We supply inspection equipment to sewer contractors and already sell them reels, tethers and consoles.
We now need the machine at the end of the tether: a wheeled pipe crawler with a pan-and-tilt zoom camera.

1. Volume: 300 a year.
2. Bores: 150 mm and up. From 150 to 250 mm the camera must sit within 25 mm of the pipe's middle height. Crews refit it for another bore in the street, with hand tools.
3. Size: at most 600 mm long with the camera in any position, tether unplugged. At most 12 kg, for one person to lower down a manhole.
4. Speed: at least 8 m/min in 150 mm pipe and 12 m/min from 200 mm up.
5. Pull: 50 N of tether drag on level, wet pipe.
6. Recovery: when dead, it is hauled back by the tether with up to 1,500 N, straight back. The tether's strain wire ends in a shackle with an 8 mm pin.
7. Supply: the reel gives 48 V DC, 110 W at most, and one data pair, through a six-pin M16 x 1.5 connector. The stop button is on the reel.
8. View: all round the wall, for any number of turns, and 120 degrees either way from straight ahead. A full turn takes 15 s at most. The aim holds with the motors off. We want 2 megapixels, 10x zoom, its own light, and a view behind for reversing.
9. Knocks on the camera must not break its drives.
10. Environment: sewage, grit and hosing down; IP68 at 10 m of water.
11. The camera head must come off on site without opening the sealed body.
12. Cost: 6,000 euros factory cost, and 15,000 euros for all tooling.
13. Making: we have CNC machining, sheet metal work and assembly. Suppliers offer castings, forgings, plastic and rubber moulding, printing, extrusion, gears, heat treatment, grinding, coatings and electronics.

## Design

**What the pipe and the tether ask for**

Two loads shape the crawler. Going in, it must drag 50 N on wet wall, so weight is useful up to the 12 kg limit. Coming out, 1,500 N passes through its tail. Until the first one is weighed I use 9.5 kg for grip and 10.7 kg for lifting. At a friction of 0.6, 9.5 kg gives 9.5 × 9.81 × 0.6 = 56 N, but only if every wheel drives.

**Choices that the limits settle**

| Question | Taken | Set aside, and why |
|---|---|---|
| 150 and 250 mm bores | 80 mm wheels, with 128 mm wheels screwed on outside them | 80 mm alone: camera 55 mm low in 250. 128 mm alone: needs a 192 mm bore |
| Drive | two motors, one per side, with a chain to the front axle | Rear axle only: it carries about a quarter of the weight, so 14 N. A motor per wheel, end to end: 2 × (50 + 94) = 288 mm between axles, 657 mm overall |
| Body metal | brass | Aluminium: body and lid hold about 0.4 litre, so 2.4 kg less and 42 N of grip |
| Body form | sand casting, then milling | From solid: a 1.5 litre block for 0.32 litre of body. Die casting: the die would use up the tooling money |
| Endless turning | slip ring | A wound cable must be unwound |
| Holding the tilt | worm | A plain gearhead can be turned from its output |

The chain fixes the wheelbase: 72 links on 17-tooth sprockets give 174.6 mm. The sides run at different speeds to steer.

**Driving four wheels from a 68 mm body**

The 22 mm gearmotors lie side by side along the body. Each turns a rear axle through a 16:24 bevel pair. The bevel pinion has its own shaft in two bearings, so the gearhead gives torque only. The front axle carriers are eccentric and turn in slots to tension the chains.

| Axis | Needed | Available | Load checked |
|---|---|---|---|
| Wheels, each side | 50 N × 64 mm / 2 = 1.6 N m | 32 mN m × 100 × 1.5 × 0.62 = 3 N m at 40 rpm | rear pinion bearing: 530 N of 840 N, and 700 N at the current limit of 4 N m |
| Pan | seal drag, to be measured | 1 N m at 30 deg/s | gearhead: 0.45 N m at clutch slip, which is its rating |
| Tilt | pod weight and seal drag | 0.5 N m at 25 deg/s | worm bearings at clutch slip: 0.5 N m / 7.2 mm = 69 N of 430 N |

**A head that turns for ever and gives way**

The pan hub runs on a hollow fixed spindle in two 30 x 47 x 9 bearings. The pan motor rides on the hub, and its pinion walks round a gear on the spindle. A friction clutch lets that gear slip at 1.5 N m.

Tilt goes from the worm to an 18-tooth wheel, then by a 2:1 toothed belt to the pod. The wheel sits in a clutch: 170 N × 0.3 × 2 faces × 5.2 mm = 0.53 N m, about 1 N m at the pod. A magnet on the pod's own trunnion is read by a sensor, so a slip doesn't lose the angle. A pin in a curved track ends the travel at 135 degrees each way.

Two 3 mm pins across the drive trunnion carry a blow at those ends from pod to pulley. The trunnion yields at 205 MPa × 3 mm × (12 mm)² / 6 = 15 N m on each; a set screw would have only 1 mm of lever on its flat. The stop pin is weaker. It is loaded 4.3 mm from the middle of its 5.8 mm seat in the pulley, so the aluminium yields at 276 MPa × 3 × 5.8 / (1 + 6 × 4.3 / 5.8) = 880 N, or 9 N m at its 10.5 mm radius.

The head plugs into the nose on a 40 mm spigot. A saddle under four M4 screws drops in front of a ridge on the head's collar. Plug and socket are each sealed, so both halves keep their gas.

**Keeping water out**

Body and head are filled with dry gas. Turning shafts run in pairs of X-rings at wheels and pan, and in one at each trunnion. Axles and spindle are hardened and ground where the rings run. Covers close on O-rings. Five holes drain the collar and let a hose flush it.

**Metals and processes at 300 a year**

| Pieces | Material | Process |
|---|---|---|
| Body | brass CC754S | sand cast with one core, milled, lacquered |
| Lid | brass C360 | milled |
| Tail plate, tow eye, carriers, axle glands, trunnions | stainless 316 | turned or milled |
| Axles, spindle | stainless 420 | turned; seal lands hardened and ground |
| Fork, covers, pod, bezel, collar, pan hub, wheel hubs, rims, brackets | aluminium 6061-T6 | turned or milled |
| Sprockets, pinion shafts, worm | 42CrMo4 | turned and milled |
| Pan gear; worm wheel | brass C360; phosphor bronze | turned and hobbed |
| Tyres | NBR | pressed in two-plate moulds, bonded on |
| Tray, camera plate; clamp plate | aluminium 5052; stainless 304 | laser; tray also bent |

The core hollows the nose round the head socket, where a cutter can't reach. The head is aluminium because it overhangs the front axle; the 25 mm steel tail plate helps to balance it.

**Bought parts and wiring**

Motors, bevel gears, chains, belt, bearings, seals, slip ring, connectors, both cameras and the optics are bought. Three boards lie on a tray above the motors; soft pads lead heat from the drive and power boards into it. Head wiring runs through the slip ring, a board in the fork base, the right arm and a hollow trunnion. A slack loop under the right cover takes up the tilt.

**Building and servicing**

The motors go in first, as a unit on two dowels. Each axle is built as a cartridge and pushed in from the side. Then come chains, tray, boards, tail plate and lid. The head is built and plugged on the bench, then pushed into the nose; a vent screw lets the air out. Large wheels change with one 3 mm key, four screws each.

**Check against the brief**

The model that follows lacks two changes called for below, a stronger tilt stop and pan bearings set farther apart, and both hold up its release.

| Need | Verdict |
|---|---|
| 150 mm bore | Met: 2.9 mm clear at the wheel hubs, 8.9 mm round the swinging pod |
| Camera within 25 mm of middle, 150 to 250 mm | Met: worst 22 mm, just before the large wheels fit |
| Refit in the street | Met: 16 screws, one key, fresh threadlocker |
| 600 mm long | Met: 544 mm with the pod tilted right back |
| 12 kg | To be tested: estimate 9.5 to 10.7 kg |
| 8 and 12 m/min | Met: 10 and 16 m/min at 40 rpm |
| 50 N pull | To be tested: 56 N if friction reaches 0.6; below 0.54 it needs more weight or a grippier tyre |
| 1,500 N haul | Met at the tail: 50 of 205 MPa in the eye's 6.2 mm neck; about 0.93 kN on each upper M4 screw, where even class A4-50 bears 1.8 kN. The 9 mm hole takes the shackle's pin. With the head wedged at a cover's edge: missed, as 1,500 N × 52 mm / 13.2 mm = 5.9 kN passes a pan bearing's 5 kN. The wider spacing must cover this too, and be tested |
| 48 V, 110 W | To be tested: about 90 W at rated load, close to 110 W with both drives at their current limit (100 W before converter losses), which must come down if the total is higher. Six-pin M16 × 1.5 socket and two-wire modem: met |
| View, turns, 120 degrees | Met: endless, 135 degrees. 12 s a turn: to be tested against seal drag |
| 2 megapixels, 10x zoom, view behind | Met by the bought cameras; light to be tested |
| Aim holds | To be tested: the worm's slope is 0.08, near greased friction; pan relies on gear drag. If tilt creeps, it needs a flatter worm or a motor brake; if pan creeps, a motor brake |
| Knocks | Missed: clutches slip in mid travel, but at the tilt stops 375 N across the camera's face brings 375 N × 32 mm = 12 N m, and the stop pin's seat yields at 9 N m. The stop must be sized, and pins and stop tested, for a hard knock. The pan bearings fall short too, as told below |
| IP68, 10 m | To be tested |
| Head off, body closed | Met: four M4 screws free the saddle, and the nose socket is tight to 2 bar unmated |
| Cost | Not shown: sand casting, machined heads and few moulds serve it, but parts and tooling must be costed against 6,000 and 15,000 euros before release |

Weak spots, which I accept where no change or test is named:
- There is no lift, so the camera sits low above 250 mm.
- The pan bearings are only 13.2 mm apart, so 375 N across the camera's face brings the front one to about 5 kN, its static limit. A knock can exceed that: they must stand farther apart, by a distance to be worked out, within the 56 mm of length to spare, and the crawler must still hang tail down from its bail.
- The arms' inner faces are cut back to clear the pod by 2.2 mm a side, because sand, whose grains reach 2 mm, would bridge 0.5 mm. Round the trunnion seals 0.5 mm has to stay. A grit trial must show that the pod stays free; a wider gap costs wall.
- The tow eye suits a straight pull only.
- The lamps run hot at full light in still summer air. A thermistor on each lamp board lets the head board dim them before the pod can burn a hand; the limit needs a test.

design.py (build123d, millimetres) builds the pieces and their assembly, and ends with product, the parts list, where each made piece names the folder of its shop programs. Its other words: bodies: what moves as one, the first standing still; joins: how the copies of a body hold; joints: a tree, each at 0 in the pose drawn; stops: copies that meet at the end of a range; couples: gears, screws, belts and cables; rolls: how it runs on the floor; cables: drawn only; order: each copy with the way it comes from, and how far; show: about six seconds of the product at work; along: threaded on before the wire is fixed; yearly: how many are made in a year; spec: the ratings, loads, sizes and flows of such a product; drives: what moves each axis; tools: tool points with their payload. Part 1 of 4:

FILE: design.py
"""Tethered four-wheel pipe inspection crawler with a pan and tilt zoom camera."""

from math import acos, asin, atan2, cos, degrees, hypot, pi, radians, sin, sqrt, tan

from build123d import *


# The front axle lies at y = 0 and the head points to -y. Pieces on an axle or trunnion are built about z, with z
# counted from the crawler's middle plane. Head pieces count "u" backward from the tilt axis.
# A section is a list of corners (radius, z); a third number chamfers that corner.
# Body and head are filled with dry gas at 0.5 bar and dive to 1 bar, so every shaft is sealed both ways.

# ---------------------------------------------------------------- fits and threads
PITCH = {2: 0.4, 2.5: 0.45, 3: 0.5, 4: 0.7, 5: 0.8, 6: 1.0, 8: 1.25}
CLEAR = {2: 2.4, 2.5: 2.9, 3: 3.4, 4: 4.5, 5: 5.5}
PLAY = 0.04  # comes off the diameter of every spigot
GRIP = 0.02  # comes off the diameter of a seat that a bearing or pin is pressed into
LIGHT_GRIP = 0.01  # the same for bearings under 15
BOND = 0.1  # glue line, on the diameter
SPANNER_HOLE = (1.5, 2)
EDGE = 0.3
LEAD = 0.5
CORD, CORD_W, CORD_DEEP = 2, 2.7, 1.55  # radial O-rings and their grooves
THIN_CORD, THIN_W, THIN_DEEP = 1.5, 2, 1.15  # small radial O-rings and their grooves
FACE_CORD, FACE_W, FACE_DEEP = 1.2, 1.6, 0.95  # face O-rings and their grooves
X_CORD, X_W, X_DEEP = 1.78, 2, 1.55  # X-rings on turning shafts, squeezed 13 %
GLAND_CORD_AT, GLAND_SEALS, GLAND_FLANGE = 1.9, (-4, -1), 1  # from a gland's nose, and from its stop


def ring_groove(r, root, at, width):
    """The four corners of a groove in a section."""
    return [(r, at - width / 2), (root, at - width / 2), (root, at + width / 2), (r, at + width / 2)]


def gland_section(land, seat, nose, stop, flange_r):
    """Pressed into a bearing's seat up to its flange. It has an O-ring outside and two X-rings inside, with grease between them."""
    bore, r = land / 2 + 0.1, (seat + GRIP) / 2
    seals = [corner for at in GLAND_SEALS for corner in ring_groove(bore, land / 2 + X_DEEP, stop + at, X_W)]
    return [(bore, nose), (r, nose, LEAD), *ring_groove(r, seat / 2 - THIN_DEEP, nose + GLAND_CORD_AT, THIN_W), (r, stop), (flange_r, stop),
            (flange_r, stop + GLAND_FLANGE, EDGE), (bore, stop + GLAND_FLANGE), *seals[::-1]]


# ---------------------------------------------------------------- skeleton
TYRE_D = 128
AXLE_Z = TYRE_D / 2
CHAIN_PITCH, SPROCKET_TEETH, CHAIN_LINKS = 6.35, 17, 72  # ISO 606 04C
WHEELBASE = (CHAIN_LINKS - SPROCKET_TEETH) / 2 * CHAIN_PITCH
HEAD_Z = 82
TILT_Y = -221
TILT_POSE = 3.5
TILT_SWING = 135

# ---------------------------------------------------------------- body
BODY_X, BELLY_Z, RIM_Z = 34, 37, 106
NOSE_Y, LID_Y = -56, -21
TAIL_Y = 222
NOSE_Z, NOSE_X = 116, 20
CHIN_Y, CHIN_Z = -24, 46
BELLY_CHAMFER = 2
BAY_X, BAY_Y0, BAY_Y1, BAY_R, FLOOR_Z = 27, -9, 212, 9, 40.5
RELIEF_L, RELIEF_H, RELIEF_R, RELIEF_Z, RELIEF_DEEP = 112, 50, 10, 69, 4  # side panels between the axles
PAD_X, PAD_Z, PAD_R = 13, 49, 4
PADS = [(14, 28), (150, 199)]
NOSE_WALL, NOSE_ROOM_END, NOSE_ROOM_R, BOSS_R, NOSE_WEBS = 3, -22, 3, 23.5, (22, 16)  # the nose is cored out round the head socket
FRONT_ROOM_X, FRONT_ROOM_Z = 25, (42.5, 95.5)  # cored, between nose and bay
CHAIN_ROOM_R, CHAIN_ROOM_X = 24.5, 15
CARRIER_D, CARRIER_SCREW_R, CARRIER_TAP = 42, 24, 5.3
CARRIER_SCREWS = [(CARRIER_SCREW_R * cos(radians(a)), CARRIER_SCREW_R * sin(radians(a))) for a in (45, 135, 225, 315)]
# The front carriers are eccentric: turned forward in their slots, they take up 4.3 of each chain's length
CHAIN_THROW, CHAIN_SET, CHAIN_SLOT, CARRIER_PIN = 2, 30, 70, 2.5
SEATS = [(-CHAIN_THROW * sin(radians(CHAIN_SET)), AXLE_Z + CHAIN_THROW * cos(radians(CHAIN_SET))), (WHEELBASE, AXLE_Z)]
SEAT_WALL = 4  # round the front seats, where they reach the cored nose
SPIGOT_D, SOCKET_Y, NOSE_WAY_D = 40, -30, 18  # head socket, 40 H7
KEY_PIN_D, KEY_PIN_L, KEY_PIN_R, KEY_PIN_DEEP = 4, 20, 25, 13  # it enters 4 before the plug does
VENT_Y, VENT_Z, VENT_SEAT, VENT_TAP = -35, 43.5, 10, 7.1  # lets the air out of the socket while the head is pushed in
PLUG_SCREW_R, PLUG_TAP = 15.5, 4.8
FLANGE_SCREWS = [(way * PLUG_SCREW_R, 0) for way in (-1, 1)]
LID_SCREW_X, LID_SCREW_Y, LID_SCREW_PITCH, LID_TAP = 30, -13, 46, 6.8
LID_SCREWS = [(x, LID_SCREW_Y + k * LID_SCREW_PITCH) for k in range(6) for x in (-LID_SCREW_X, LID_SCREW_X)]
LID_SCREWS += [(0, LID_SCREW_Y - 2), (0, LID_SCREW_Y + 5 * LID_SCREW_PITCH)]
LID_JACKS = [(x, LID_SCREW_Y + k * LID_SCREW_PITCH) for k in (1.5, 3.5) for x in (-LID_SCREW_X, LID_SCREW_X)]  # its own screws jack the lid off
LID_Z, LID_SEAT_Z, LID_SEAT_D = 120, 110, 6
LID_ENDS = (LID_Y + 0.4, TAIL_Y - 0.4)
LID_EDGE_Z, LID_KNEE_Z, LID_SLOPES = 107.5, 117, (60, 30)
LID_KNEE_X = BODY_X - (LID_KNEE_Z - LID_EDGE_Z) / tan(radians(LID_SLOPES[0]))
LID_SHOULDER = [(BODY_X, LID_EDGE_Z), (LID_KNEE_X, LID_KNEE_Z), (LID_KNEE_X - (LID_Z - LID_KNEE_Z) / tan(radians(LID_SLOPES[1])), LID_Z)]
LID_LIP_Z, LID_LIP_W, LID_ROOF_Z, LID_CORD_Z = 99.5, 3.5, 117.5, 102.5
VALVE_Y, VALVE_M, VALVE_PITCH, VALVE_L, VALVE_BOSS = 190, 6, 0.75, 6, 12
HATCH_Z, HATCH_W, HATCH_H, HATCH_R = 71, 30, 48, 8
TAIL_T, TAIL_SEAT, TAIL_TAP = 25, 19, 7.1  # thick, to balance the head
TAIL_SCREWS = [(x, z) for x in (-27, 27) for z in (47, 93)]
SOCKET_Z, SOCKET_M, SOCKET_PITCH, SOCKET_L, SOCKET_TAP = 58, 16, 1.5, 13, 15.5
REAR_CAMERA_Z, REAR_CAMERA_D, REAR_CAMERA_L, BARREL_CORD_AT = 84, 18, 20, 4.5
EYE_Z, EYE_D, EYE_T, EYE_HOLE, EYE_L, EYE_STUD = 109, 18, 6, 9, 24, 9.9
EYE_FOOT, EYE_AT, EYE_NECK, EYE_TAP = 4, 14, (6.2, 2), 12
TOW_EYE = [(0, -EYE_STUD), (4, -EYE_STUD, 0.8), (4, -EYE_NECK[1]), (EYE_NECK[0] / 2, -EYE_NECK[1]), (EYE_NECK[0] / 2, 0), (EYE_D / 2, 0, EDGE),
           (EYE_D / 2, EYE_L, 4), (0, EYE_L)]
BAIL_D, BAIL_X, BAIL_Y, BAIL_Z = 5, 36.8, 27, 102  # cold-drawn rod; the crawler hangs from it tail down, so the camera lands last
BAIL_L, BAIL_R, BAIL_FLAT, BAIL_END = 90, 10, 12, 5
BAIL_PIN, BAIL_BUSH_L, BAIL_TAP = 6, 4, 5.1
BAIL_REST = degrees(asin((LID_Z + BAIL_D / 2 - BAIL_Z) / BAIL_L))
SADDLE_X, SADDLE_R, SADDLE_TOP, SADDLE_Y0, SADDLE_Y1 = 21, 46.5, 125.5, -70.5, -27
BAIL_SWING = round(180 - degrees(asin((SADDLE_TOP + BAIL_D / 2 - BAIL_Z) / BAIL_L)) - BAIL_REST, 1)
SADDLE_LIP_Z, SADDLE_RELIEF_Z = 114.3, 118.5
CLAMP_Y, CLAMP_W, CLAMP_L, CLAMP_T, CLAMP_Z, CLAMP_TAP = -45, 23, 27, 2, 121.5, 9.6
CLAMP_SCREWS = [(x, y) for x in (-6, 6) for y in (-6, 6)]

# ---------------------------------------------------------------- wheel drive
MOTOR_X, MOTOR_D, MOTOR_L, MOTOR_SHAFT, MOTOR_PILOT = 11.25, 22, 94, 6, 13
MOTOR_FACE, MOTOR_SHAFT_L, MOTOR_FLAT = 50, 13, 2.5  # the face lies ahead of the rear axle
# The pinion's own shaft: 310 N on the teeth at 3 N m put 530 and 220 N on two 6800 bearings, which bear 840; the gearhead gives only torque
PINION_BEARING, PINION_BEARING_AT, PINION_LIP_D, PINION_SOCKET = (10, 19, 5), (21, 40), 15.5, 8.5
PINION_TIP, PINION_END = 9, PINION_BEARING_AT[1] + PINION_BEARING[2]
PINION_SHAFT = [(0, PINION_TIP), (MOTOR_SHAFT / 2, PINION_TIP, EDGE), (MOTOR_SHAFT / 2, PINION_BEARING_AT[0]), (5, PINION_BEARING_AT[0], EDGE),
                (5, PINION_BEARING_AT[0] + PINION_BEARING[2]), (6, PINION_BEARING_AT[0] + PINION_BEARING[2]), (6, PINION_BEARING_AT[1]),
                (5, PINION_BEARING_AT[1]), (5, PINION_END, EDGE), (0, PINION_END)]
MOTOR_SCREWS = [(9 * cos(radians(a)), 9 * sin(radians(a))) for a in (45, 135, 225, 315)]
BEVEL_MODULE, BEVEL_TEETH, BEVEL_PINION_TEETH, BEVEL_FACE = 1, 24, 16, 4.5
BEVEL_SCREW_AT, BEVEL_HUB_END = 16, PINION_BEARING_AT[0]
BULKHEAD_R, BULKHEAD_FACE, BULKHEAD_END = 12.5, 20, 43.5  # the last bearings stand proud of it and centre the motor plate
MOTOR_PLATE_SCREWS, MOTOR_PLATE_TAP, MOTOR_SEAT, MOTOR_SEAT_D = [(0, -9.5), (0, 9.5)], 6.3, 48, 5
FOOT_T, FOOT_END, FOOT_TAP, FOOT_BLEND = 4, 17, 7.1, 6
FOOT_X = MOTOR_X + BULKHEAD_R * sqrt(2) - (AXLE_Z - PAD_Z)
FOOT_SCREWS = [(0, -3), (0, 11)]
FOOT_PINS = [(-8, 11), (8, 11)]
CHAIN_X, CHAIN_ROLLER, CHAIN_PLATE, CHAIN_PIN = 22, 3.3, 5.8, (2.3, 7.9)  # the connecting link's clip faces inboard
WEAR_STRIP = (9, 120, 3)  # under each chain's lower run
SPROCKET_R = CHAIN_PITCH / 2 / sin(pi / SPROCKET_TEETH)
SPROCKET_TIP, SPROCKET_W, SPROCKET_CUSHION = 18.8, 2.8, 14.05
SPROCKET_X = CHAIN_X - SPROCKET_W / 2
AXLE_BEARING = (12, 28, 8)
AXLE_BEARING_X = (27, 37)
AXLE_LAND, AXLE_GLAND_X = 20, 45.5
INNER_HEX, WHEEL_HEX = 8, 12
STACK_X, HUB_SEAT_X, HUB_FACE_X, WEB_X = 13.5, 55, 58.5, 62
CARRIER_FLANGE_X, CARRIER_END_X, CARRIER_CORD_X = 37.5, 53, 30.7
AXLE_SEAT_R = (AXLE_BEARING[1] - GRIP) / 2
CARRIER_BOSS_R = 17
CARRIER_SPIGOT = [((CARRIER_D - PLAY) / 2, BAY_X, LEAD), *ring_groove((CARRIER_D - PLAY) / 2, CARRIER_D / 2 - CORD_DEEP, CARRIER_CORD_X, CORD_W),
                  ((CARRIER_D - PLAY) / 2, BODY_X), (27, BODY_X, EDGE), (27, CARRIER_FLANGE_X)]
CARRIER_BOSS = [(CARRIER_BOSS_R, CARRIER_END_X, LEAD), (AXLE_SEAT_R, CARRIER_END_X, LEAD), (AXLE_SEAT_R, 37), (12.25, 37), (12.25, 35), (AXLE_SEAT_R, 35),
                (AXLE_SEAT_R, BAY_X, EDGE)]
CARRIER = [*CARRIER_SPIGOT, (CARRIER_BOSS_R, CARRIER_FLANGE_X), *CARRIER_BOSS]
AXLE_GLAND = gland_section(AXLE_LAND, AXLE_BEARING[1], AXLE_GLAND_X, CARRIER_END_X, 16)
AXLE_ENDS = (STACK_X + 0.3, WEB_X - 0.3)
AXLE_TAPS = (10, 12)
AXLE = [(0, AXLE_ENDS[0]), (4.6, AXLE_ENDS[0], LEAD), (4.6, 27.3), (6, 27.3, EDGE), (6, 45), (8, 45), (8, 45.3), (9.1, 45.3),
        (AXLE_LAND / 2, 47.7), (AXLE_LAND / 2, HUB_SEAT_X, EDGE), (6.9, HUB_SEAT_X), (6.9, AXLE_ENDS[1], LEAD), (0, AXLE_ENDS[1])]
AXLE_SPACER = [(6.05, 35), (8, 35), (8, 37), (6.05, 37)]
SPROCKET = [(INNER_HEX / 2, SPROCKET_X), (SPROCKET_TIP, SPROCKET_X, LEAD), (SPROCKET_TIP, SPROCKET_X + SPROCKET_W, LEAD),
            (SPROCKET_CUSHION, SPROCKET_X + SPROCKET_W), (SPROCKET_CUSHION, 26, EDGE), (8, 26), (8, 27), (INNER_HEX / 2, 27)]
END_SLEEVE = [(4.7, STACK_X, EDGE), (6.5, STACK_X, EDGE), (6.5, SPROCKET_X, EDGE), (4.7, SPROCKET_X, EDGE)]

# ---------------------------------------------------------------- wheels
BASE_TYRE_D, BASE_X0, BASE_X1, BASE_LUGS, BASE_GROOVE = 80, 37, 54, 24, (4, 2.5)
TYRE_X0, TYRE_X1, LUGS, GROOVE, LUG_PHASE = 55, 73, 20, (6.5, 3), 2
HUB_D, RIM_D, RIM_BORE, PILOT_D = 64, 100, 93, 24
WHEEL_SCREW_R, WHEEL_TAP = 22.5, 7.6
WHEEL_SCREWS = [(WHEEL_SCREW_R * cos(radians(a)), WHEEL_SCREW_R * sin(radians(a))) for a in (0, 90, 180, 270)]
WHEEL_HUB = [(30, BASE_X0, LEAD), (HUB_D / 2, BASE_X0, LEAD), (HUB_D / 2, HUB_FACE_X, 3), ((PILOT_D - PLAY) / 2, HUB_FACE_X),
             ((PILOT_D - PLAY) / 2, WEB_X, LEAD), (WHEEL_HEX / 2, WEB_X), (WHEEL_HEX / 2, HUB_SEAT_X), (18, HUB_SEAT_X), (18, 48, LEAD), (30, 48)]
RIM = [(43, TYRE_X0, LEAD), (RIM_D / 2, TYRE_X0, LEAD), (RIM_D / 2, TYRE_X1, LEAD), (RIM_BORE / 2, TYRE_X1, 0.8), (RIM_BORE / 2, WEB_X, 1),
       (PILOT_D / 2, WEB_X, EDGE), (PILOT_D / 2, HUB_FACE_X, LEAD), (43, HUB_FACE_X)]

# ---------------------------------------------------------------- board tray
POST_L = 40
POSTS = [(way * x, y) for way in (-1, 1) for x, y in ((5, 21), (9, 195))]
POST_TAP = 6.8
TRAY_Z, TRAY_T, TRAY_X, TRAY_Y0, TRAY_Y1, TRAY_LIP, TRAY_BEND_R = PAD_Z + POST_L, 1.5, 25.5, 2, 202, 7.5, 1.5
TRAY_WINDOW = (0, 51, 26, 12)
STANDOFF_L, STANDOFF_D = 6, 4.2
BOARD_T, BOARD_W, BOARD_INSET = 1.6, 42, 4
BOARD_Z = TRAY_Z + STANDOFF_L
LINK_Y, LINK_L = 25, 38
DRIVE_Y, DRIVE_L = 90, 68
POWER_Y, POWER_L = 163, 72
POWER_PLUGS = {"48 V": (0, 31), "24 V": (-8, -31), "12 V": (5.5, -31)}
DRIVE_PLUGS = {"24 V": (0, 29.5), "left": (8.5, -22.5), "right": (-8.5, -22.5), "bus": (0, -30)}
GAP_PAD, GAP_PADS_Y = (36, 40), (DRIVE_Y, POWER_Y + 8)  # they lead the heat of bridges, converters and diodes into the tray


def board_holes(length):
    return [(x * (BOARD_W / 2 - BOARD_INSET), y * (length / 2 - BOARD_INSET)) for x in (-1, 1) for y in (-1, 1)]


STANDOFFS = [(x, at + y) for at, length in ((LINK_Y, LINK_L), (DRIVE_Y, DRIVE_L), (POWER_Y, POWER_L)) for x, y in board_holes(length)]

# ---------------------------------------------------------------- fork and covers
ARM_IN, ARM_OUT, ARM_R, ARM_ROOT_Z, RAMP_U = 30, 39.5, 30.5, 31.5, 38
ARM_FACE, ARM_BOSS = 31.7, (12, 17)  # the arms clear the pod by 2.2, but for a tapered boss round each trunnion seal
THROAT_U, SCOOP_U, FORK_END, FORK_R = 57, 85, 103, 43.5
ARM_BLEND = 8.5  # the cutter's radius between base and arm
COVER_R, COVER_CHAMFER, COVER_SEAT, COVER_TAP = 52, 3.6, 41.3, 4.9
COVER_SCREW_R, COVER_CBORE, COVER_NOTCH = 27.4, 5, 6.5
COVER_SCREWS = [(-COVER_SCREW_R, 0), (94, 0)] + [(u, z) for u in (0, 43, 92) for z in (-COVER_SCREW_R, COVER_SCREW_R)]
COVER_ROOM_R, COVER_ROOM_U, COVER_ROOM_X, COVER_CORD_R = 18, 66, 47.2, 21.5
STOP_R, STOP_PIN, STOP_W, STOP_DEEP = 10.5, 3, 3.5, 1.9
TILT_BEARING, TILT_BEARING_X = (15, 24, 5), 34.2
TILT_GROOVE_D, TILT_GROOVE_X = TILT_BEARING[0] + 2 * X_DEEP, 31
ARM_HOLE, TILT_RELIEF_D, TILT_RELIEF_X = 15.3, 21, 33.8
CROSS_U, CROSS_BEARING, CROSS_BEARING_X, CROSS_HOLE, CROSS_HOLE_L = 69.8, (6, 19, 6), 33.2, 17, 12
ARM_WAY, ARM_WAY_D = (66, 14), 6
ROOM_R, ROOM_X, LEDGE_U, LEDGE_Z, ROOM_U, ROOM_CORNER = 34.5, 32.5, 79, 25, 60, 6.5
SHELF_U, SHELF_X, SHELF_Z = 62.5, 12, -4.2  # carries the worm's front bearing
PAN_PILOT_D, PAN_PILOT_L, PAN_PILOT_DEEP, PAN_CORD_R = 72, 2, 2.3, 37.6
PAN_SCREW_R, PAN_TAP = 40.5, 5.2
PAN_SCREWS = [(sx * PAN_SCREW_R * sin(radians(a)), sz * PAN_SCREW_R * cos(radians(a))) for a in (25, 55) for sx in (-1, 1) for sz in (-1, 1)]
HEAD_VALVE_U, HEAD_VALVE_Z, HEAD_VALVE_D = 92, -ROOM_R - VALVE_L, 12

# ---------------------------------------------------------------- tilt drive
SMALL_MOTOR_D, SMALL_SHAFT, SMALL_FLAT, SMALL_PILOT, SMALL_SCREW_R, SMALL_SINK = 16, 3, 1, 6, 5.5, 1.1
TILT_MOTOR_L, TILT_SHAFT_L, PAN_MOTOR_L, PAN_SHAFT_L = 40, 7, 46, 10
MODULE, BACKLASH = 0.8, 0.08
WORM_D, WORM_WHEEL_TEETH, WORM_X, WORM_WHEEL_W = 10, 18, 23, 5
WORM_LEAD = pi * MODULE
WORM_HELIX = degrees(atan2(MODULE, WORM_D))
WORM_Z = -(WORM_D + MODULE * WORM_WHEEL_TEETH) / 2
# The worm's 69 N of thrust at the clutch's setting go into two 695 bearings, which bear 430; the motor's shaft slides in a D socket
WORM_BEARING, WORM_BEARING_U, WORM_RELIEF, WORM_SOCKET = (5, 13, 4), (59, LEDGE_U), (9, 0.4), 4.8
WORM_U0, WORM_U1, WORM_NECK_R, WORM_END = 64.5, 75, 3.5, LEDGE_U + WORM_BEARING[2]
WORM_SHOULDERS = (WORM_BEARING_U[0] + WORM_BEARING[2], LEDGE_U - 0.05)
WORM_WHEEL_TWIST = degrees(WORM_WHEEL_W * tan(radians(WORM_HELIX)) / (MODULE * WORM_WHEEL_TEETH / 2))
WORM = [(0, WORM_BEARING_U[0] + 0.2), (2.5, WORM_BEARING_U[0] + 0.2, EDGE), (2.5, WORM_SHOULDERS[0]), (WORM_NECK_R, WORM_SHOULDERS[0]), (WORM_NECK_R, WORM_U0),
        (WORM_D / 2 + MODULE, WORM_U0, LEAD), (WORM_D / 2 + MODULE, WORM_U1, LEAD), (WORM_NECK_R, WORM_U1), (WORM_NECK_R, WORM_SHOULDERS[1]),
        (2.5, WORM_SHOULDERS[1]), (2.5, WORM_END, EDGE), (0, WORM_END)]
TILT_PLATE_T, TILT_PLATE_X, TILT_PLATE_BAY, TILT_PLATE_TAP, TILT_PLATE_WAY = 6.5, -3, (13, 21), 6.3, 4.8
TILT_PLATE_SCREWS, TILT_PLATE_PINS = ([(x, way * z) for way in (-1, 1)] for x, z in ((9, 28.7), (1.5, 29.5)))
TILT_MOTOR_TURN = 60
# A ring magnet on the right trunnion gives the pod's angle to a sensor beside it, whatever the clutch has slipped
MAGNET, SENSOR_U, SENSOR_BOARD_U, SENSOR_BOARD_W, SENSOR_PLUG_U = (11, 17, 2.5), 12, (9.2, 29.2), 18, 25
SENSOR_SCREWS, SENSOR_TAP = [(17.5, -6), (17.5, 6)], 4
# The head board stands on the pan hub, so slip ring and pan motor are plugged on the bench; the fork's leads have 60 to spare
HEAD_POST_L, HEAD_POSTS = 25, [(-24, 15), (24, 15), (9, -27)]
HEAD_BOARD_R, HEAD_BOARD_X, HEAD_BOARD_HOLE, TILT_LEAD_Z = 33.5, 31.5, 6, -2.4
HEAD_PLUGS = {"slip ring": (0, 19), "tilt": (13, 6), "pan": (3, -8), "pod": (-21, 0), "sensor": (-21.5, 6.5)}
BELT_PITCH, BELT_W, BELT_X, BELT_BACK, SMALL_PULLEY, LARGE_PULLEY = 3, 6, 40, 1.2, 16, 32  # HTD 3M
ECCENTRIC_D, ECCENTRIC_H, ECCENTRIC_THROW, ECCENTRIC_TAP = 9, 5.7, 1.7, 5.1  # takes up 0.1 to 0.9 of the belt's length
ECCENTRIC_AT, ECCENTRIC_TURN, ECCENTRIC_PIN_AT = (53.5, 11.6), 200, 4.4
PULLEY_GROOVE_R, PULLEY_GROOVE_DEEP, PULLEY_TIP_R, PULLEY_FLANGE = 0.95, 1.25, 0.2, 0.6
SMALL_PULLEY_R, LARGE_PULLEY_R = (round(z * BELT_PITCH / 2 / pi - 0.38, 2) for z in (SMALL_PULLEY, LARGE_PULLEY))
PULLEY_END = BELT_X + BELT_W + PULLEY_FLANGE
PULLEY_SCREW_X = BELT_X + BELT_W / 2
BEARING_OUT = TILT_BEARING_X + TILT_BEARING[2]
LARGE_PULLEY_BLANK = [(6, BELT_X, EDGE), (LARGE_PULLEY_R, BELT_X), (LARGE_PULLEY_R, BELT_X + BELT_W), (LARGE_PULLEY_R + 1.5, BELT_X + BELT_W),
                      (LARGE_PULLEY_R + 1.5, PULLEY_END), (6, PULLEY_END)]
SMALL_PULLEY_BLANK = [(3, BEARING_OUT), (4.5, BEARING_OUT), (4.5, BELT_X - PULLEY_FLANGE), (SMALL_PULLEY_R + 1.5, BELT_X - PULLEY_FLANGE),
                      (SMALL_PULLEY_R + 1.5, BELT_X), (SMALL_PULLEY_R, BELT_X), (SMALL_PULLEY_R, PULLEY_END), (3, PULLEY_END, EDGE)]
CLUTCH_X = WORM_X + WORM_WHEEL_W / 2 + 1  # the collar that the clutch is pressed against
CLUTCH_THREAD = (8.5, 18.5)
DISC_SPRING, DISC_FITTED, CLUTCH_SHIM_D = (8.2, 16, 0.4), 0.6, 14  # fitted between the nut and the shim's rim
CLUTCH_SEAT = CLUTCH_X - WORM_WHEEL_W - 3 - DISC_FITTED  # the nut's face
CROSS_CLIP_X, CROSS_CLIP_W, CROSS_END, CROSS_COLLAR_END, CROSS_FLAT = -BEARING_OUT, 0.75, -42, 29, 2.5
CROSS_SHAFT = [(0, CROSS_END), (3, CROSS_END, EDGE), (3, CROSS_CLIP_X - CROSS_CLIP_W), (2.5, CROSS_CLIP_X - CROSS_CLIP_W), (2.5, CROSS_CLIP_X),
               (3, CROSS_CLIP_X), (3, CLUTCH_THREAD[0]), (4, CLUTCH_THREAD[0], 0.6), (4, CLUTCH_X), (6.25, CLUTCH_X), (6.25, CROSS_COLLAR_END, EDGE),
               (3, CROSS_COLLAR_END), (3, PULLEY_END, EDGE), (0, PULLEY_END)]

# ---------------------------------------------------------------- pod
POD_X, POD_R, FACE_U, SEAM_U, RING_U, POD_END = 29.5, 43.5, -32, -17.5, -4.5, 46.5
FACE_R, FACE_X, CONE_U, SIDE_CHAMFER_U = 38, 23.5, -24, -26
RIB_Z, RIB_FLOOR_Z, RIB_PITCH, RIB_GAP, RIBS, RIB_U = 27, 24.5, 7.5, 4, 8, RING_U + 0.5
LAMPS = [(x, z) for x in (-15, 15) for z in (-28.5, 28.5)]
LAMP_MOUTH, LENS_D, LAMP_GLASS_U = 12.5, 10, -29.3
# Each lamp has a glass behind a lip, with an O-ring round its edge; a holder sets the collimator down over the LED
LAMP_GLASS, LAMP_BORE, LAMP_STEP_U, LENS_L, LENS_RIM = (12, 2), 13.5, -28.8, 6, 1
LENS_U = LAMP_GLASS_U + LAMP_GLASS[1]
LENS_HOLDER = [(4.5, 0), (LAMP_BORE / 2 + 0.04, 0), (LAMP_BORE / 2 + 0.04, LENS_L, 0.2), (LENS_D / 2 + 0.05, LENS_L), (LENS_D / 2 + 0.05, LENS_L - LENS_RIM - 0.05),
               (4.5, LENS_L - LENS_RIM - 0.05)]
BEZEL_SCREWS = [(sx * x, sz * z) for x, z in ((10, 39.5), (26.6, 29.8), (26.6, 12.5)) for sx in (-1, 1) for sz in (-1, 1)]
BEZEL_NOTCH, BEZEL_SEAT_U, BEZEL_TAP = 6, -20, 6.2
BEZEL_PINS, BEZEL_PIN, BEZEL_PIN_DEEP = [(26.6, 21), (-26.6, -21)], (2.5, 6), (3.5, 3)
WINDOW_MOUTH, WINDOW_OPEN, GLASS_D, GLASS_T, GLASS_U = 34, 31, 34, 3, -29
WINDOW_M, WINDOW_PITCH, WINDOW_STEP_U = 38, 0.75, -28.2  # the O-ring lies round the window's edge, between step and ring
BEZEL_ROOM_R, BEZEL_ROOM_U, LAMP_ROOM_U, LAMP_ROOM_Z = 7, -22, -24, 20.5  # the radius is about the lamps
BEZEL = [(WINDOW_MOUTH / 2, FACE_U), (FACE_R, FACE_U), (POD_R, CONE_U), (POD_R, SEAM_U, EDGE), (WINDOW_M / 2, SEAM_U),
         (WINDOW_M / 2, GLASS_U + GLASS_T - 0.3), (GLASS_D / 2 + THIN_DEEP, GLASS_U + GLASS_T - 0.3, 0.2), (GLASS_D / 2 + THIN_DEEP, WINDOW_STEP_U),
         (GLASS_D / 2 + 0.05, WINDOW_STEP_U), (GLASS_D / 2 + 0.05, GLASS_U), (WINDOW_OPEN / 2, GLASS_U), (WINDOW_OPEN / 2, FACE_U + 1.5)]
WINDOW_RING = [(14, GLASS_U + GLASS_T), (WINDOW_M / 2, GLASS_U + GLASS_T, LEAD), (WINDOW_M / 2, -22, LEAD), (14, -22)]
POD_ROOM_X, POD_ROOM_Z, POD_ROOM_U, POD_ROOM_R = 20, 22, 43, 6.5
POD_CORD_R, POD_BULGE_X, POD_BULGE_R = 8.2, 21.7, 4  # the O-ring goes round the lamps and the trunnions' pin and set screw
CAMERA_W, CAMERA_H, CAMERA_L, BARREL_D, BARREL_L = 32, 38, 53, 27, 6
CAMERA_SCREWS = [(x, z) for x in (-12.5, 12.5) for z in (-15.5, 15.5)]
CAMERA_PLATE_T, CAMERA_PLATE_R, LEAD_SLOT, LEAD_SLOT_Z = 2, 6.5, (6, 4.4), 21.5
LAMP_SCREWS, LAMP_TAP = [(x, z) for x in (-6.3, 6.3) for z in (-25, 25)], 5.1
LAMP_BOARD_Z, LAMP_PLUG_Z = 21.5, 26.7
# The O-ring lies outboard of the pin or set screw, so it never crosses that hole in the pod
TRUNNION_D, TRUNNION_BORE, TRUNNION_FLAT, TRUNNION_SCREW_X, TRUNNION_CORD_X = 12, 7, 5, 22.6, 27
TRUNNION_GROOVE_R = TRUNNION_D / 2 - THIN_DEEP
# Bonded across the drive trunnion, one in the pod and one in the pulley, these pins carry a blow on the tilt stop
TILT_PIN, TILT_PIN_HOLE, TILT_PIN_END = (3, 26), 3.05, 11
TRUNNION_STEM = [((TRUNNION_D - PLAY) / 2, POD_ROOM_X, EDGE), *ring_groove((TRUNNION_D - PLAY) / 2, TRUNNION_GROOVE_R, TRUNNION_CORD_X, THIN_W),
                 ((TRUNNION_D - PLAY) / 2, POD_X), (7.5, POD_X, 0.7), (7.5, BEARING_OUT), (8.5, BEARING_OUT), (8.5, BELT_X)]
DRIVE_TRUNNION = [(0, POD_ROOM_X), *TRUNNION_STEM, ((TRUNNION_D - PLAY) / 2, BELT_X), ((TRUNNION_D - PLAY) / 2, PULLEY_END, EDGE), (0, PULLEY_END)]
WIRE_TRUNNION = [(TRUNNION_BORE / 2, POD_ROOM_X, 0.8), *TRUNNION_STEM, ((MAGNET[0] - BOND) / 2, BELT_X), ((MAGNET[0] - BOND) / 2, BELT_X + MAGNET[2], 0.2),
                 (TRUNNION_BORE / 2, BELT_X + MAGNET[2], 1.2)]

# ---------------------------------------------------------------- pan joint
PAN_RING_R, PAN_RING_U, PAN_SEAT_U, PAN_NOTCH = 43, 111.5, 108.5, 5
COLLAR_R, COLLAR_U0, COLLAR_CONE_U, COLLAR_U1 = 47.5, 113, 122, 150
NOSE_U = NOSE_Y - TILT_Y
GROOVE_R, RIDGE_U, FLANGE_U, COLLAR_SINK = 32, 158, (157, 161), 1.75
DRAIN_D, DRAIN_R = 6, 39.4  # they drain the collar and let a hose flush it
DRAINS = [(DRAIN_R * sin(radians(a)), DRAIN_R * cos(radians(a))) for a in range(-100, 101, 50)]
PAN_BEARING, PAN_BEARING_U, PAN_LAND, PAN_GLAND_U = (30, 47, 9), (126.3, 139.5), 34, 149  # they bear 375 N across the camera's face
PAN_SEAT_R, PAN_FLOOR_U, PAN_HUB_END = (PAN_BEARING[1] - GRIP) / 2, 126, 155.2
PAN_BEARING_END = [u + PAN_BEARING[2] for u in PAN_BEARING_U]
PAN_HUB = [(ROOM_R, FORK_END - PAN_PILOT_L), ((PAN_PILOT_D - PLAY) / 2, FORK_END - PAN_PILOT_L, EDGE), ((PAN_PILOT_D - PLAY) / 2, FORK_END),
           (PAN_RING_R, FORK_END, LEAD), (PAN_RING_R, PAN_RING_U, LEAD), (37.5, PAN_RING_U), (37.5, 136, 1), (27, 136), (27, PAN_HUB_END, LEAD),
           (PAN_SEAT_R, PAN_HUB_END, LEAD), (PAN_SEAT_R, PAN_BEARING_U[1]), (22, PAN_BEARING_U[1]), (22, PAN_BEARING_END[0]), (PAN_SEAT_R, PAN_BEARING_END[0]),
           (PAN_SEAT_R, PAN_FLOOR_U, EDGE), (ROOM_R, PAN_FLOOR_U)]
PAN_GLAND = gland_section(PAN_LAND, PAN_BEARING[1], PAN_GLAND_U, PAN_HUB_END, 26)
HEAD_BOARD_U = PAN_FLOOR_U - HEAD_POST_L
COLLAR = [(42.5, COLLAR_U0, LEAD), (45, COLLAR_U0), (COLLAR_R, COLLAR_CONE_U), (COLLAR_R, COLLAR_U1, 1), (GROOVE_R, COLLAR_U1), (GROOVE_R, RIDGE_U),
          (36, RIDGE_U), (36, NOSE_U, LEAD), (SPIGOT_D / 2, NOSE_U), (SPIGOT_D / 2, FLANGE_U[1], EDGE), (29.5, FLANGE_U[1]), (29.5, 146, LEAD), (42.5, 146)]
COLLAR_SCREWS = [(25 * cos(radians(a)), 25 * sin(radians(a))) for a in (45, 135, 225, 315)]
SPINDLE_U0, SPINDLE_U1, SPINDLE_CORD_U, PAN_GEAR_SEAT = 105, 183, (170.5, 176.5), 121.5
SLIP_RING_U, SLIP_RING_D, SLIP_RING_L, SLIP_TAP = 170, 12.5, 26, 4.7
PLUG_D, PLUG_L, PLUG_CORD_AT, SOCKET_TAIL = 25, 4.5, 2.3, 8  # plug and socket each seal their own half
SLIP_SCREWS = [(9.25 * cos(radians(a)), 9.25 * sin(radians(a))) for a in (90, 210, 330)]
PAN_CLUTCH_THREAD, PAN_NUT_THREAD, PAN_RELIEF = (SPINDLE_U0, 114), (PAN_GEAR_SEAT, 125.3), (12.2, 126.8)  # M20 x 1 and M26 x 1
INDEX_R = 8.1  # the magnet gives 12 mT at a Hall switch that needs 7
SPINDLE = [(6.5, SPINDLE_U0, EDGE), (10, SPINDLE_U0, LEAD), (10, PAN_GEAR_SEAT), (13, PAN_GEAR_SEAT, 0.6), (13, PAN_NUT_THREAD[1]),
           (PAN_RELIEF[0], PAN_NUT_THREAD[1]), PAN_RELIEF, (15, PAN_RELIEF[1], EDGE), (15, PAN_BEARING_END[1]), (16.2, PAN_BEARING_END[1]),
           (PAN_LAND / 2, 150.2), (PAN_LAND / 2, FLANGE_U[0]), (29, FLANGE_U[0], EDGE), (29, FLANGE_U[1], EDGE), ((SPIGOT_D - PLAY) / 2, FLANGE_U[1]),
           *[corner for u in SPINDLE_CORD_U for corner in ring_groove((SPIGOT_D - PLAY) / 2, SPIGOT_D / 2 - CORD_DEEP, u, CORD_W)],
           ((SPIGOT_D - PLAY) / 2, SPINDLE_U1, 0.8), (PLUG_D / 2, SPINDLE_U1, LEAD), (PLUG_D / 2, SLIP_RING_U), (6.5, SLIP_RING_U, EDGE)]
PAN_SPACER = [(15.05, PAN_BEARING_END[0]), (16.75, PAN_BEARING_END[0]), (16.75, PAN_BEARING_U[1]), (15.05, PAN_BEARING_U[1])]
PAN_NUT = [(13, 122.3), (16.75, 122.3, EDGE), (16.75, PAN_BEARING_U[0]), (13, PAN_BEARING_U[0])]
CLUTCH_NUT = [(10, 108.7), (13, 108.7, EDGE), (13, 112.7, EDGE), (10, 112.7)]
PAN_MODULE, PAN_TEETH, PAN_PINION_TEETH, PAN_GEAR_U, PAN_GEAR_W = 0.6, 57, 17, 115.5, 5
PAN_CENTRES = PAN_MODULE * (PAN_TEETH + PAN_PINION_TEETH) / 2
PAN_MOTOR_ANGLE, PAN_MOTOR_U, PAN_PLATE_T = 135, 108, 3
# The pinion's journal runs in a 683 bearing, which takes 43 of the 62 N on the teeth at 1 N m
JOURNAL_BEARING, JOURNAL_U, JOURNAL_LIP_D = (3, 7, 3), 121.5, 5.5
PAN_PINION_U, PAN_PINION_HUB, PAN_PINION_SCREW_U, PAN_PINION_BORE = 111.3, 8.5, 113.4, 7.2
PAN_JOURNAL = [(2, PAN_GEAR_U + PAN_GEAR_W), (2, JOURNAL_U - 0.1), (1.5, JOURNAL_U - 0.1), (1.5, JOURNAL_U + JOURNAL_BEARING[2], EDGE),
               (0, JOURNAL_U + JOURNAL_BEARING[2])]
PAN_GEAR_BORE, WORM_WHEEL_BORE = 20.05, 8.05  # they slip on their shafts
BRIDGE_X, BRIDGE_Y, BRIDGE_R, BRIDGE_GAP = 17.3, 21.5, 33.5, 17
PAN_LEGS, PAN_PINS = ([(x, way * y) for way in (-1, 1)] for x, y in ((26, 12.5), (20.5, 17.5)))
PAN_LEG_SEAT, PAN_LEG_TAP, PAN_PIN_L, PAN_PIN_DEEP = 4, 6.8, 16, 6

DOWN = (Align.CENTER, Align.CENTER, Align.MAX)
UP = (Align.CENTER, Align.CENTER, Align.MIN)


# ================================================================ sketches and features used by several pieces
def corners(section):
    """The section's points, with its chamfers worked out."""
    points = []
    for before, here, after in zip(section[-1:] + section, section, section[1:] + section[:1]):
        if len(here) == 2:
            points.append(here)
            continue
        for other in (before, after):
            step = here[2] / hypot(other[0] - here[0], other[1] - here[1])
            points.append((here[0] + (other[0] - here[0]) * step, here[1] + (other[1] - here[1]) * step))
    return points


def outline(points, plane=Plane.XY):
    with BuildSketch(plane) as sketch:
        with BuildLine():
            Polyline(*corners(points), close=True)
        make_face()
    return sketch.sketch


def half(section):
    return outline(section, Plane.XZ)


def across(y):
    """The plane at y that is drawn in x and z; it faces forward."""
    return Plane.XZ.offset(-y)


def flank(side, x):
    """The plane at side * x that faces outward; its own x is side * y, its own y is up."""
    return Plane((side * x, 0, 0), x_dir=(0, side, 0), z_dir=(side, 0, 0))


def rearward(y):
    """The plane at y that faces backward; its own y is -z."""
    return Plane((0, y, 0), x_dir=(1, 0, 0), z_dir=(0, 1, 0))


def mirrored(right_half):
    return right_half + [(-x, *rest) for x, *rest in reversed(right_half)]


def barrel(radius, x, corner, z=None):
    """A circle cut to a width, and to a height if one is given, with round corners."""
    with BuildSketch() as sketch:
        Circle(radius)
        Rectangle(2 * x, 2 * (z or radius + 1), mode=Mode.INTERSECT)
        if corner:
            fillet(sketch.vertices(), corner)
    return sketch.sketch


def hole(d, depth):
    Cylinder(d / 2, depth, align=DOWN, mode=Mode.SUBTRACT)


def drill_depth(size, depth):
    return round(depth + 1.5 * PITCH[size] + 0.05, 2)


def tapped(size, depth):
    """A blind metric thread below each location, with its tapping hole."""
    hole(size, depth)
    hole(size - PITCH[size], drill_depth(size, depth))


def mouth(d, size=LEAD):
    """The lead-in chamfer of a bore, or a countersink."""
    Cone(d / 2, d / 2 + size, size, align=DOWN, mode=Mode.SUBTRACT)


def d_bore(d, flat_at, plane):
    """The section of a bore for a shaft with a flat toward +y."""
    with BuildSketch(plane) as sketch:
        Circle(d / 2)
        with Locations((0, flat_at + PLAY / 2)):
            Rectangle(d, d, align=(Align.CENTER, Align.MIN), mode=Mode.SUBTRACT)
    return sketch.sketch


def hexagon(flats):
    RegularPolygon(flats / 2, 6, major_radius=False)


def polar(radius, angle):
    return radius * cos(angle), radius * sin(angle)


def tooth_flank(module, teeth, backlash, steps):
    """Radius and half angle of an involute tooth of 20 degrees, from root to tip."""
    pitch_r, pressure = module * teeth / 2, radians(20)
    base, root, tip = pitch_r * cos(pressure), pitch_r - 1.25 * module, pitch_r + module
    start = max(base, root)
    angle = lambda r: (pi * module - 2 * backlash) / 4 / pitch_r + tan(pressure) - pressure - tan(acos(base / r)) + acos(base / r)
    points = [(r, angle(r)) for r in (start + (tip - start) * k / steps for k in range(steps + 1))]
    return ([(root, points[0][1])] if root < base else []) + points


def gear_outline(module, teeth, plane):
    """Involute teeth, the first one on +x."""
    side = tooth_flank(module, teeth, BACKLASH, 5)
    (root, foot), curve = side[0], side[-6:]
    with BuildSketch(plane) as sketch:
        with BuildLine():
            for k in range(teeth):
                at, step = 2 * pi * k / teeth, 2 * pi / teeth
                for way in (-1, 1):
                    Spline(*[polar(r, at + way * a) for r, a in curve])
                    if len(side) > 6:
                        Line(polar(root, at + way * foot), polar(curve[0][0], at + way * foot))
                ThreePointArc(*[polar(curve[-1][0], at + way * curve[-1][1]) for way in (-1, 0, 1)])
                ThreePointArc(polar(root, at + foot), polar(root, at + step / 2), polar(root, at + step - foot))
        make_face()
    return sketch.sketch


def turned(section):
    with BuildPart() as part:
        revolve(half(section), Axis.Z)
    return part.part


# ================================================================ body
def nose_core():
    """The rooms on both sides of the head socket, and the one that joins them to the bay."""
    front, (low, high) = NOSE_Y + NOSE_WALL, FRONT_ROOM_Z
    chin = [(y, BELLY_Z + (CHIN_Z - BELLY_Z) * (CHIN_Y - y) / (CHIN_Y - NOSE_Y) + NOSE_WALL + 0.2) for y in (front, CHIN_Y - 4)]
    profile = [*chin, (NOSE_ROOM_END, chin[1][1]), (NOSE_ROOM_END, RIM_Z - NOSE_WALL), (LID_Y - NOSE_WALL - 1, RIM_Z), (LID_Y - NOSE_WALL - 1, NOSE_Z), (front, NOSE_Z)]
    with BuildPart() as part:
        with BuildSketch(across(front)) as rooms:
            add(outline(mirrored([(BODY_X, BELLY_Z), (BODY_X, RIM_Z), (NOSE_X, NOSE_Z)])))
            offset(amount=-NOSE_WALL, kind=Kind.INTERSECTION)
            with Locations((0, HEAD_Z)):
                Circle(BOSS_R, mode=Mode.SUBTRACT)
                for wide, way in zip(NOSE_WEBS, (Align.MIN, Align.MAX)):
                    Rectangle(wide, 50, align=(Align.CENTER, way), mode=Mode.SUBTRACT)
            fillet(rooms.vertices(), NOSE_ROOM_R)
        extrude(amount=front - NOSE_ROOM_END)
        extrude(outline(profile, Plane.YZ), BODY_X, both=True, mode=Mode.INTERSECT)
        fillet(part.edges().group_by(Axis.Y)[0], 2)
        # bosses behind the faces that the front carriers' O-rings seal on
        for side in (-1, 1):
            with BuildSketch(flank(side, BAY_X)):
                with Locations((side * SEATS[0][0], SEATS[0][1])):
                    Circle(CARRIER_D / 2 + SEAT_WALL)
            extrude(amount=BODY_X - BAY_X, mode=Mode.SUBTRACT)
        with BuildSketch(across(NOSE_ROOM_END)):
            with Locations((0, (low + high) / 2)):
                RectangleRounded(2 * FRONT_ROOM_X, high - low, 2 * NOSE_ROOM_R)
        extrude(amount=NOSE_ROOM_END)
    return part.part

def make_body():
    """A sand casting, machined all over but for the cored nose."""
    with BuildPart() as part:
        section = mirrored([(BODY_X, BELLY_Z, BELLY_CHAMFER), (BODY_X, RIM_Z), (NOSE_X, NOSE_Z)])
        extrude(outline(section, across(NOSE_Y)), TAIL_Y - NOSE_Y, dir=(0, 1, 0))
        extrude(outline([(LID_Y, RIM_Z), (TAIL_Y, RIM_Z), (TAIL_Y, NOSE_Z), (LID_Y, NOSE_Z)], Plane.YZ), BODY_X, both=True, mode=Mode.SUBTRACT)
        extrude(outline([(NOSE_Y, BELLY_Z), (CHIN_Y, BELLY_Z), (NOSE_Y, CHIN_Z)], Plane.YZ), BODY_X, both=True, mode=Mode.SUBTRACT)
        # drive bay, with two pads on its floor
        with BuildSketch(Plane.XY.offset(RIM_Z)):
            with Locations((0, (BAY_Y0 + BAY_Y1) / 2)):
                RectangleRounded(2 * BAY_X, BAY_Y1 - BAY_Y0, BAY_R)
        extrude(amount=FLOOR_Z - RIM_Z, mode=Mode.SUBTRACT)
        chamfer(part.faces().filter_by(Axis.Z).filter_by_position(Axis.Z, RIM_Z, RIM_Z)[0].inner_wires()[0].edges(), LEAD)
        with BuildSketch(Plane.XY.offset(FLOOR_Z)):
            for y0, y1 in PADS:
                with Locations((0, (y0 + y1) / 2)):
                    RectangleRounded(2 * PAD_X, y1 - y0, PAD_R)
        extrude(amount=PAD_Z - FLOOR_Z)
        with Locations([(x, y, PAD_Z) for x, y in POSTS]):
            tapped(3, POST_TAP)
        with Locations([(x, WHEELBASE + y, PAD_Z) for x, y in FOOT_SCREWS]):
            tapped(4, FOOT_TAP)
        with Locations([(x, WHEELBASE + y, PAD_Z) for x, y in FOOT_PINS]):
            hole(3 - GRIP, 5)
            hole(2.8, 6)
        with Locations([(x, y, RIM_Z) for x, y in LID_SCREWS]):
            tapped(3, LID_TAP)
        with Locations([(x, CLAMP_Y + y, NOSE_Z) for x, y in CLAMP_SCREWS]):
            tapped(4, CLAMP_TAP)
        add(nose_core(), mode=Mode.SUBTRACT)
        # axle seats, and room for the front sprockets wherever they are set
        for side in (-1, 1):
            with Locations(flank(side, BAY_X) * Pos(side * SEATS[0][0], SEATS[0][1])):
                hole(2 * CHAIN_ROOM_R, BAY_X - CHAIN_ROOM_X)
            with Locations(flank(side, BODY_X)):
                with Locations([(side * y, z) for y, z in SEATS]):
                    hole(CARRIER_D, BODY_X - BAY_X)
                    mouth(CARRIER_D)
                    with Locations(CARRIER_SCREWS):
                        tapped(3, CARRIER_TAP)
                with Locations((side * BAIL_Y, BAIL_Z)):
                    tapped(4, BAIL_TAP)
            with BuildSketch(flank(side, BODY_X)):
                with Locations((side * WHEELBASE / 2, RELIEF_Z)):
                    RectangleRounded(RELIEF_L, RELIEF_H, RELIEF_R)
            extrude(amount=-RELIEF_DEEP, mode=Mode.SUBTRACT)
        # head socket
        with Locations(across(NOSE_Y) * Pos(0, HEAD_Z)):
            hole(SPIGOT_D, SOCKET_Y - NOSE_Y)
            mouth(SPIGOT_D, 1)
            with Locations((0, -KEY_PIN_R)):
                hole(KEY_PIN_D + 0.1, KEY_PIN_DEEP)
                mouth(KEY_PIN_D + 0.1, 0.8)
        with Locations(across(SOCKET_Y) * Pos(0, HEAD_Z)):
            hole(NOSE_WAY_D, NOSE_ROOM_END - SOCKET_Y)
            mouth(NOSE_WAY_D)
            with Locations([(0, way * PLUG_SCREW_R) for way in (-1, 1)]):
                tapped(3, PLUG_TAP)
        with Locations(Pos(0, VENT_Y, BELLY_Z) * Rot(180, 0, 0)):
            hole(VENT_SEAT, VENT_Z - BELLY_Z)
            hole(4, VENT_Z + VENT_TAP - BELLY_Z)
            hole(4 - PITCH[4], HEAD_Z - BELLY_Z)
        # tail hatch
        with BuildSketch(across(TAIL_Y)):
            with Locations((0, HATCH_Z)):
                RectangleRounded(HATCH_W, HATCH_H, HATCH_R)
        extrude(amount=TAIL_Y - BAY_Y1, mode=Mode.SUBTRACT)
        with Locations(rearward(TAIL_Y)):
            with Locations([(x, -z) for x, z in TAIL_SCREWS]):
                tapped(4, TAIL_TAP)
    return part.part


def bay_outline(inset, z):
    with BuildSketch(Plane.XY.offset(z)) as sketch:
        with Locations((0, (BAY_Y0 + BAY_Y1) / 2)):
            RectangleRounded(2 * (BAY_X - inset), BAY_Y1 - BAY_Y0 - 2 * inset, BAY_R - inset)
    return sketch.sketch


def make_lid():
    with BuildPart() as part:
        extrude(outline(mirrored([(BODY_X, RIM_Z), *LID_SHOULDER]), across(LID_ENDS[0])), LID_ENDS[1] - LID_ENDS[0], dir=(0, 1, 0))
        # lip with its O-ring groove
        extrude(bay_outline(0.05, RIM_Z), LID_CORD_Z + CORD_W / 2 - RIM_Z)
        extrude(bay_outline(CORD_DEEP, LID_CORD_Z + CORD_W / 2), -CORD_W)
        extrude(bay_outline(0.05, LID_LIP_Z), LID_CORD_Z - CORD_W / 2 - LID_LIP_Z)
        extrude(bay_outline(LID_LIP_W, LID_LIP_Z), LID_ROOF_Z - LID_LIP_Z, mode=Mode.SUBTRACT)
        for places, d in ((LID_SCREWS, CLEAR[3]), (LID_JACKS, 3)):
            with Locations([(x, y, LID_Z) for x, y in places]):
                hole(LID_SEAT_D, LID_Z - LID_SEAT_Z)
                hole(d, LID_Z - RIM_Z)
        with Locations((0, VALVE_Y, LID_Z)):
            Cylinder(VALVE_BOSS / 2, VALVE_L, align=DOWN)
            hole(VALVE_M, VALVE_L)
    return part.part


def hatch_cord(offset_by):
    with BuildSketch() as sketch:
        grow = 3.5 + offset_by
        RectangleRounded(HATCH_W + 2 * grow, HATCH_H + 2 * grow, HATCH_R + grow)
    return sketch.sketch


def make_tail_plate():
    """Lies on z = 0, with y up."""
    with BuildPart() as part:
        extrude(outline(mirrored([(BODY_X, BELLY_Z, BELLY_CHAMFER), *LID_SHOULDER])), TAIL_T, dir=(0, 0, 1))
        extrude(Pos(0, HATCH_Z) * (hatch_cord(FACE_W / 2) - hatch_cord(-FACE_W / 2)), FACE_DEEP, dir=(0, 0, 1), mode=Mode.SUBTRACT)
        with Locations([(x, z, TAIL_T) for x, z in TAIL_SCREWS]):
            hole(8, TAIL_T - TAIL_SEAT)
            hole(CLEAR[4], TAIL_T)
        with Locations((0, SOCKET_Z, TAIL_T)):
            hole(SOCKET_M, SOCKET_TAP)
            hole(SOCKET_M - SOCKET_PITCH, TAIL_T)
        with Locations((0, REAR_CAMERA_Z, TAIL_T)):
            hole(REAR_CAMERA_D, TAIL_T)
            mouth(REAR_CAMERA_D)
            with Locations(FLANGE_SCREWS):
                tapped(3, PLUG_TAP)
        with Locations((0, EYE_Z, TAIL_T)):
            tapped(8, EYE_TAP)
    return part.part


def make_tow_eye():
    with BuildPart() as part:
        revolve(half(TOW_EYE), Axis.Z)
        with Locations([(0, way * (EYE_T + EYE_D) / 2, EYE_FOOT) for way in (-1, 1)]):
            Box(2 * EYE_D, EYE_D, EYE_L, align=UP, mode=Mode.SUBTRACT)
        with Locations(across(-EYE_T) * Pos(0, EYE_AT)):
            hole(EYE_HOLE, 2 * EYE_T)
    return part.part


def make_bail():
    """Lies in z = 0; its eyes are on the x axis."""
    flat_t, flat_w, round_y = 0.4 * BAIL_D, 1.96 * BAIL_D, BAIL_FLAT - BAIL_END + 1.2 * BAIL_D
    with BuildPart() as part:
        with BuildLine() as path:
            FilletPolyline((-BAIL_X, round_y), (-BAIL_X, BAIL_L), (BAIL_X, BAIL_L), (BAIL_X, round_y), radius=BAIL_R)
        with BuildSketch(across(round_y)):
            with Locations((-BAIL_X, 0)):
                Circle(BAIL_D / 2)
        sweep(path=path.line)
        for x in (-BAIL_X, BAIL_X):
            with BuildSketch(across(-BAIL_END)):
                with Locations((x, 0)):
                    SlotOverall(flat_w, flat_t, rotation=90)
            extrude(amount=-BAIL_FLAT)
            with BuildSketch(across(BAIL_FLAT - BAIL_END)):
                with Locations((x, 0)):
                    SlotOverall(flat_w, flat_t, rotation=90)
            with BuildSketch(across(round_y)):
                with Locations((x, 0)):
                    Circle(BAIL_D / 2)
            loft()
        with Locations(flank(1, BAIL_X + BAIL_D)):
            hole(BAIL_PIN + 0.2, 2 * (BAIL_X + BAIL_D))
    return part.part


def make_saddle():
    """Holds the head in the nose: its lip drops in ahead of the collar's ridge."""
    ridge_y = TILT_Y + RIDGE_U
    with BuildPart() as part:
        with BuildSketch(across(SADDLE_Y0)):
            with Locations((0, HEAD_Z)):
                Circle(SADDLE_R)
        extrude(amount=SADDLE_Y0 - SADDLE_Y1)
        underside = [(SADDLE_Y0, SADDLE_LIP_Z), (ridge_y - 0.05, SADDLE_LIP_Z), (ridge_y - 0.05, SADDLE_RELIEF_Z), (NOSE_Y + 0.5, SADDLE_RELIEF_Z),
                     (NOSE_Y + 0.5, NOSE_Z), (SADDLE_Y1, NOSE_Z), (SADDLE_Y1, SADDLE_TOP), (SADDLE_Y0, SADDLE_TOP)]
        extrude(outline(underside, Plane.YZ), SADDLE_X, both=True, mode=Mode.INTERSECT)
        with BuildSketch(Plane.XY.offset(CLAMP_Z)):
            with Locations((0, CLAMP_Y)):
                RectangleRounded(CLAMP_W + 0.6, CLAMP_L + 0.6, 3.5)
        extrude(amount=10, mode=Mode.SUBTRACT)
        with Locations([(x, CLAMP_Y + y, CLAMP_Z) for x, y in CLAMP_SCREWS]):
            hole(CLEAR[4], CLAMP_Z - NOSE_Z)
    return part.part


def make_clamp_plate():
    with BuildPart() as part:
        with BuildSketch():
            RectangleRounded(CLAMP_W, CLAMP_L, 3.5)
            with Locations(CLAMP_SCREWS):
                Circle(CLEAR[4] / 2, mode=Mode.SUBTRACT)
        extrude(amount=CLAMP_T)
    return part.part


def make_tray():
    with BuildPart() as part:
        with BuildSketch(across(TRAY_Y0)) as channel:
            Rectangle(2 * TRAY_X, 4 * TRAY_LIP, align=(Align.CENTER, Align.MIN))
            fillet(channel.vertices().group_by(Axis.Y)[0], TRAY_BEND_R + TRAY_T)
            offset(amount=-TRAY_T, mode=Mode.SUBTRACT)
            Rectangle(2 * TRAY_X, TRAY_LIP, align=(Align.CENTER, Align.MIN), mode=Mode.INTERSECT)
        extrude(amount=TRAY_Y0 - TRAY_Y1)
        with BuildSketch():
            with Locations(POSTS):
                Circle(CLEAR[3] / 2)
            with Locations(STANDOFFS):
                Circle(STANDOFF_D / 2)
            with Locations(TRAY_WINDOW[:2]):
                RectangleRounded(*TRAY_WINDOW[2:], 3)
        extrude(amount=TRAY_T, mode=Mode.SUBTRACT)
    return part.part


def body_board(length):
    with BuildPart() as part:
        with BuildSketch():
            RectangleRounded(BOARD_W, length, 2)
            with Locations(board_holes(length)):
                Circle(1.6, mode=Mode.SUBTRACT)
        extrude(amount=BOARD_T)
    return part.part


def make_drive_board():
    return body_board(DRIVE_L)


def make_power_board():
    return body_board(POWER_L)


# ================================================================ wheel drive
def make_carrier():
    with BuildPart() as part:
        revolve(half(CARRIER), Axis.Z)
        with Locations([(x, y, CARRIER_FLANGE_X) for x, y in CARRIER_SCREWS]):
            hole(CLEAR[3], CARRIER_FLANGE_X - BODY_X)
    return part.part
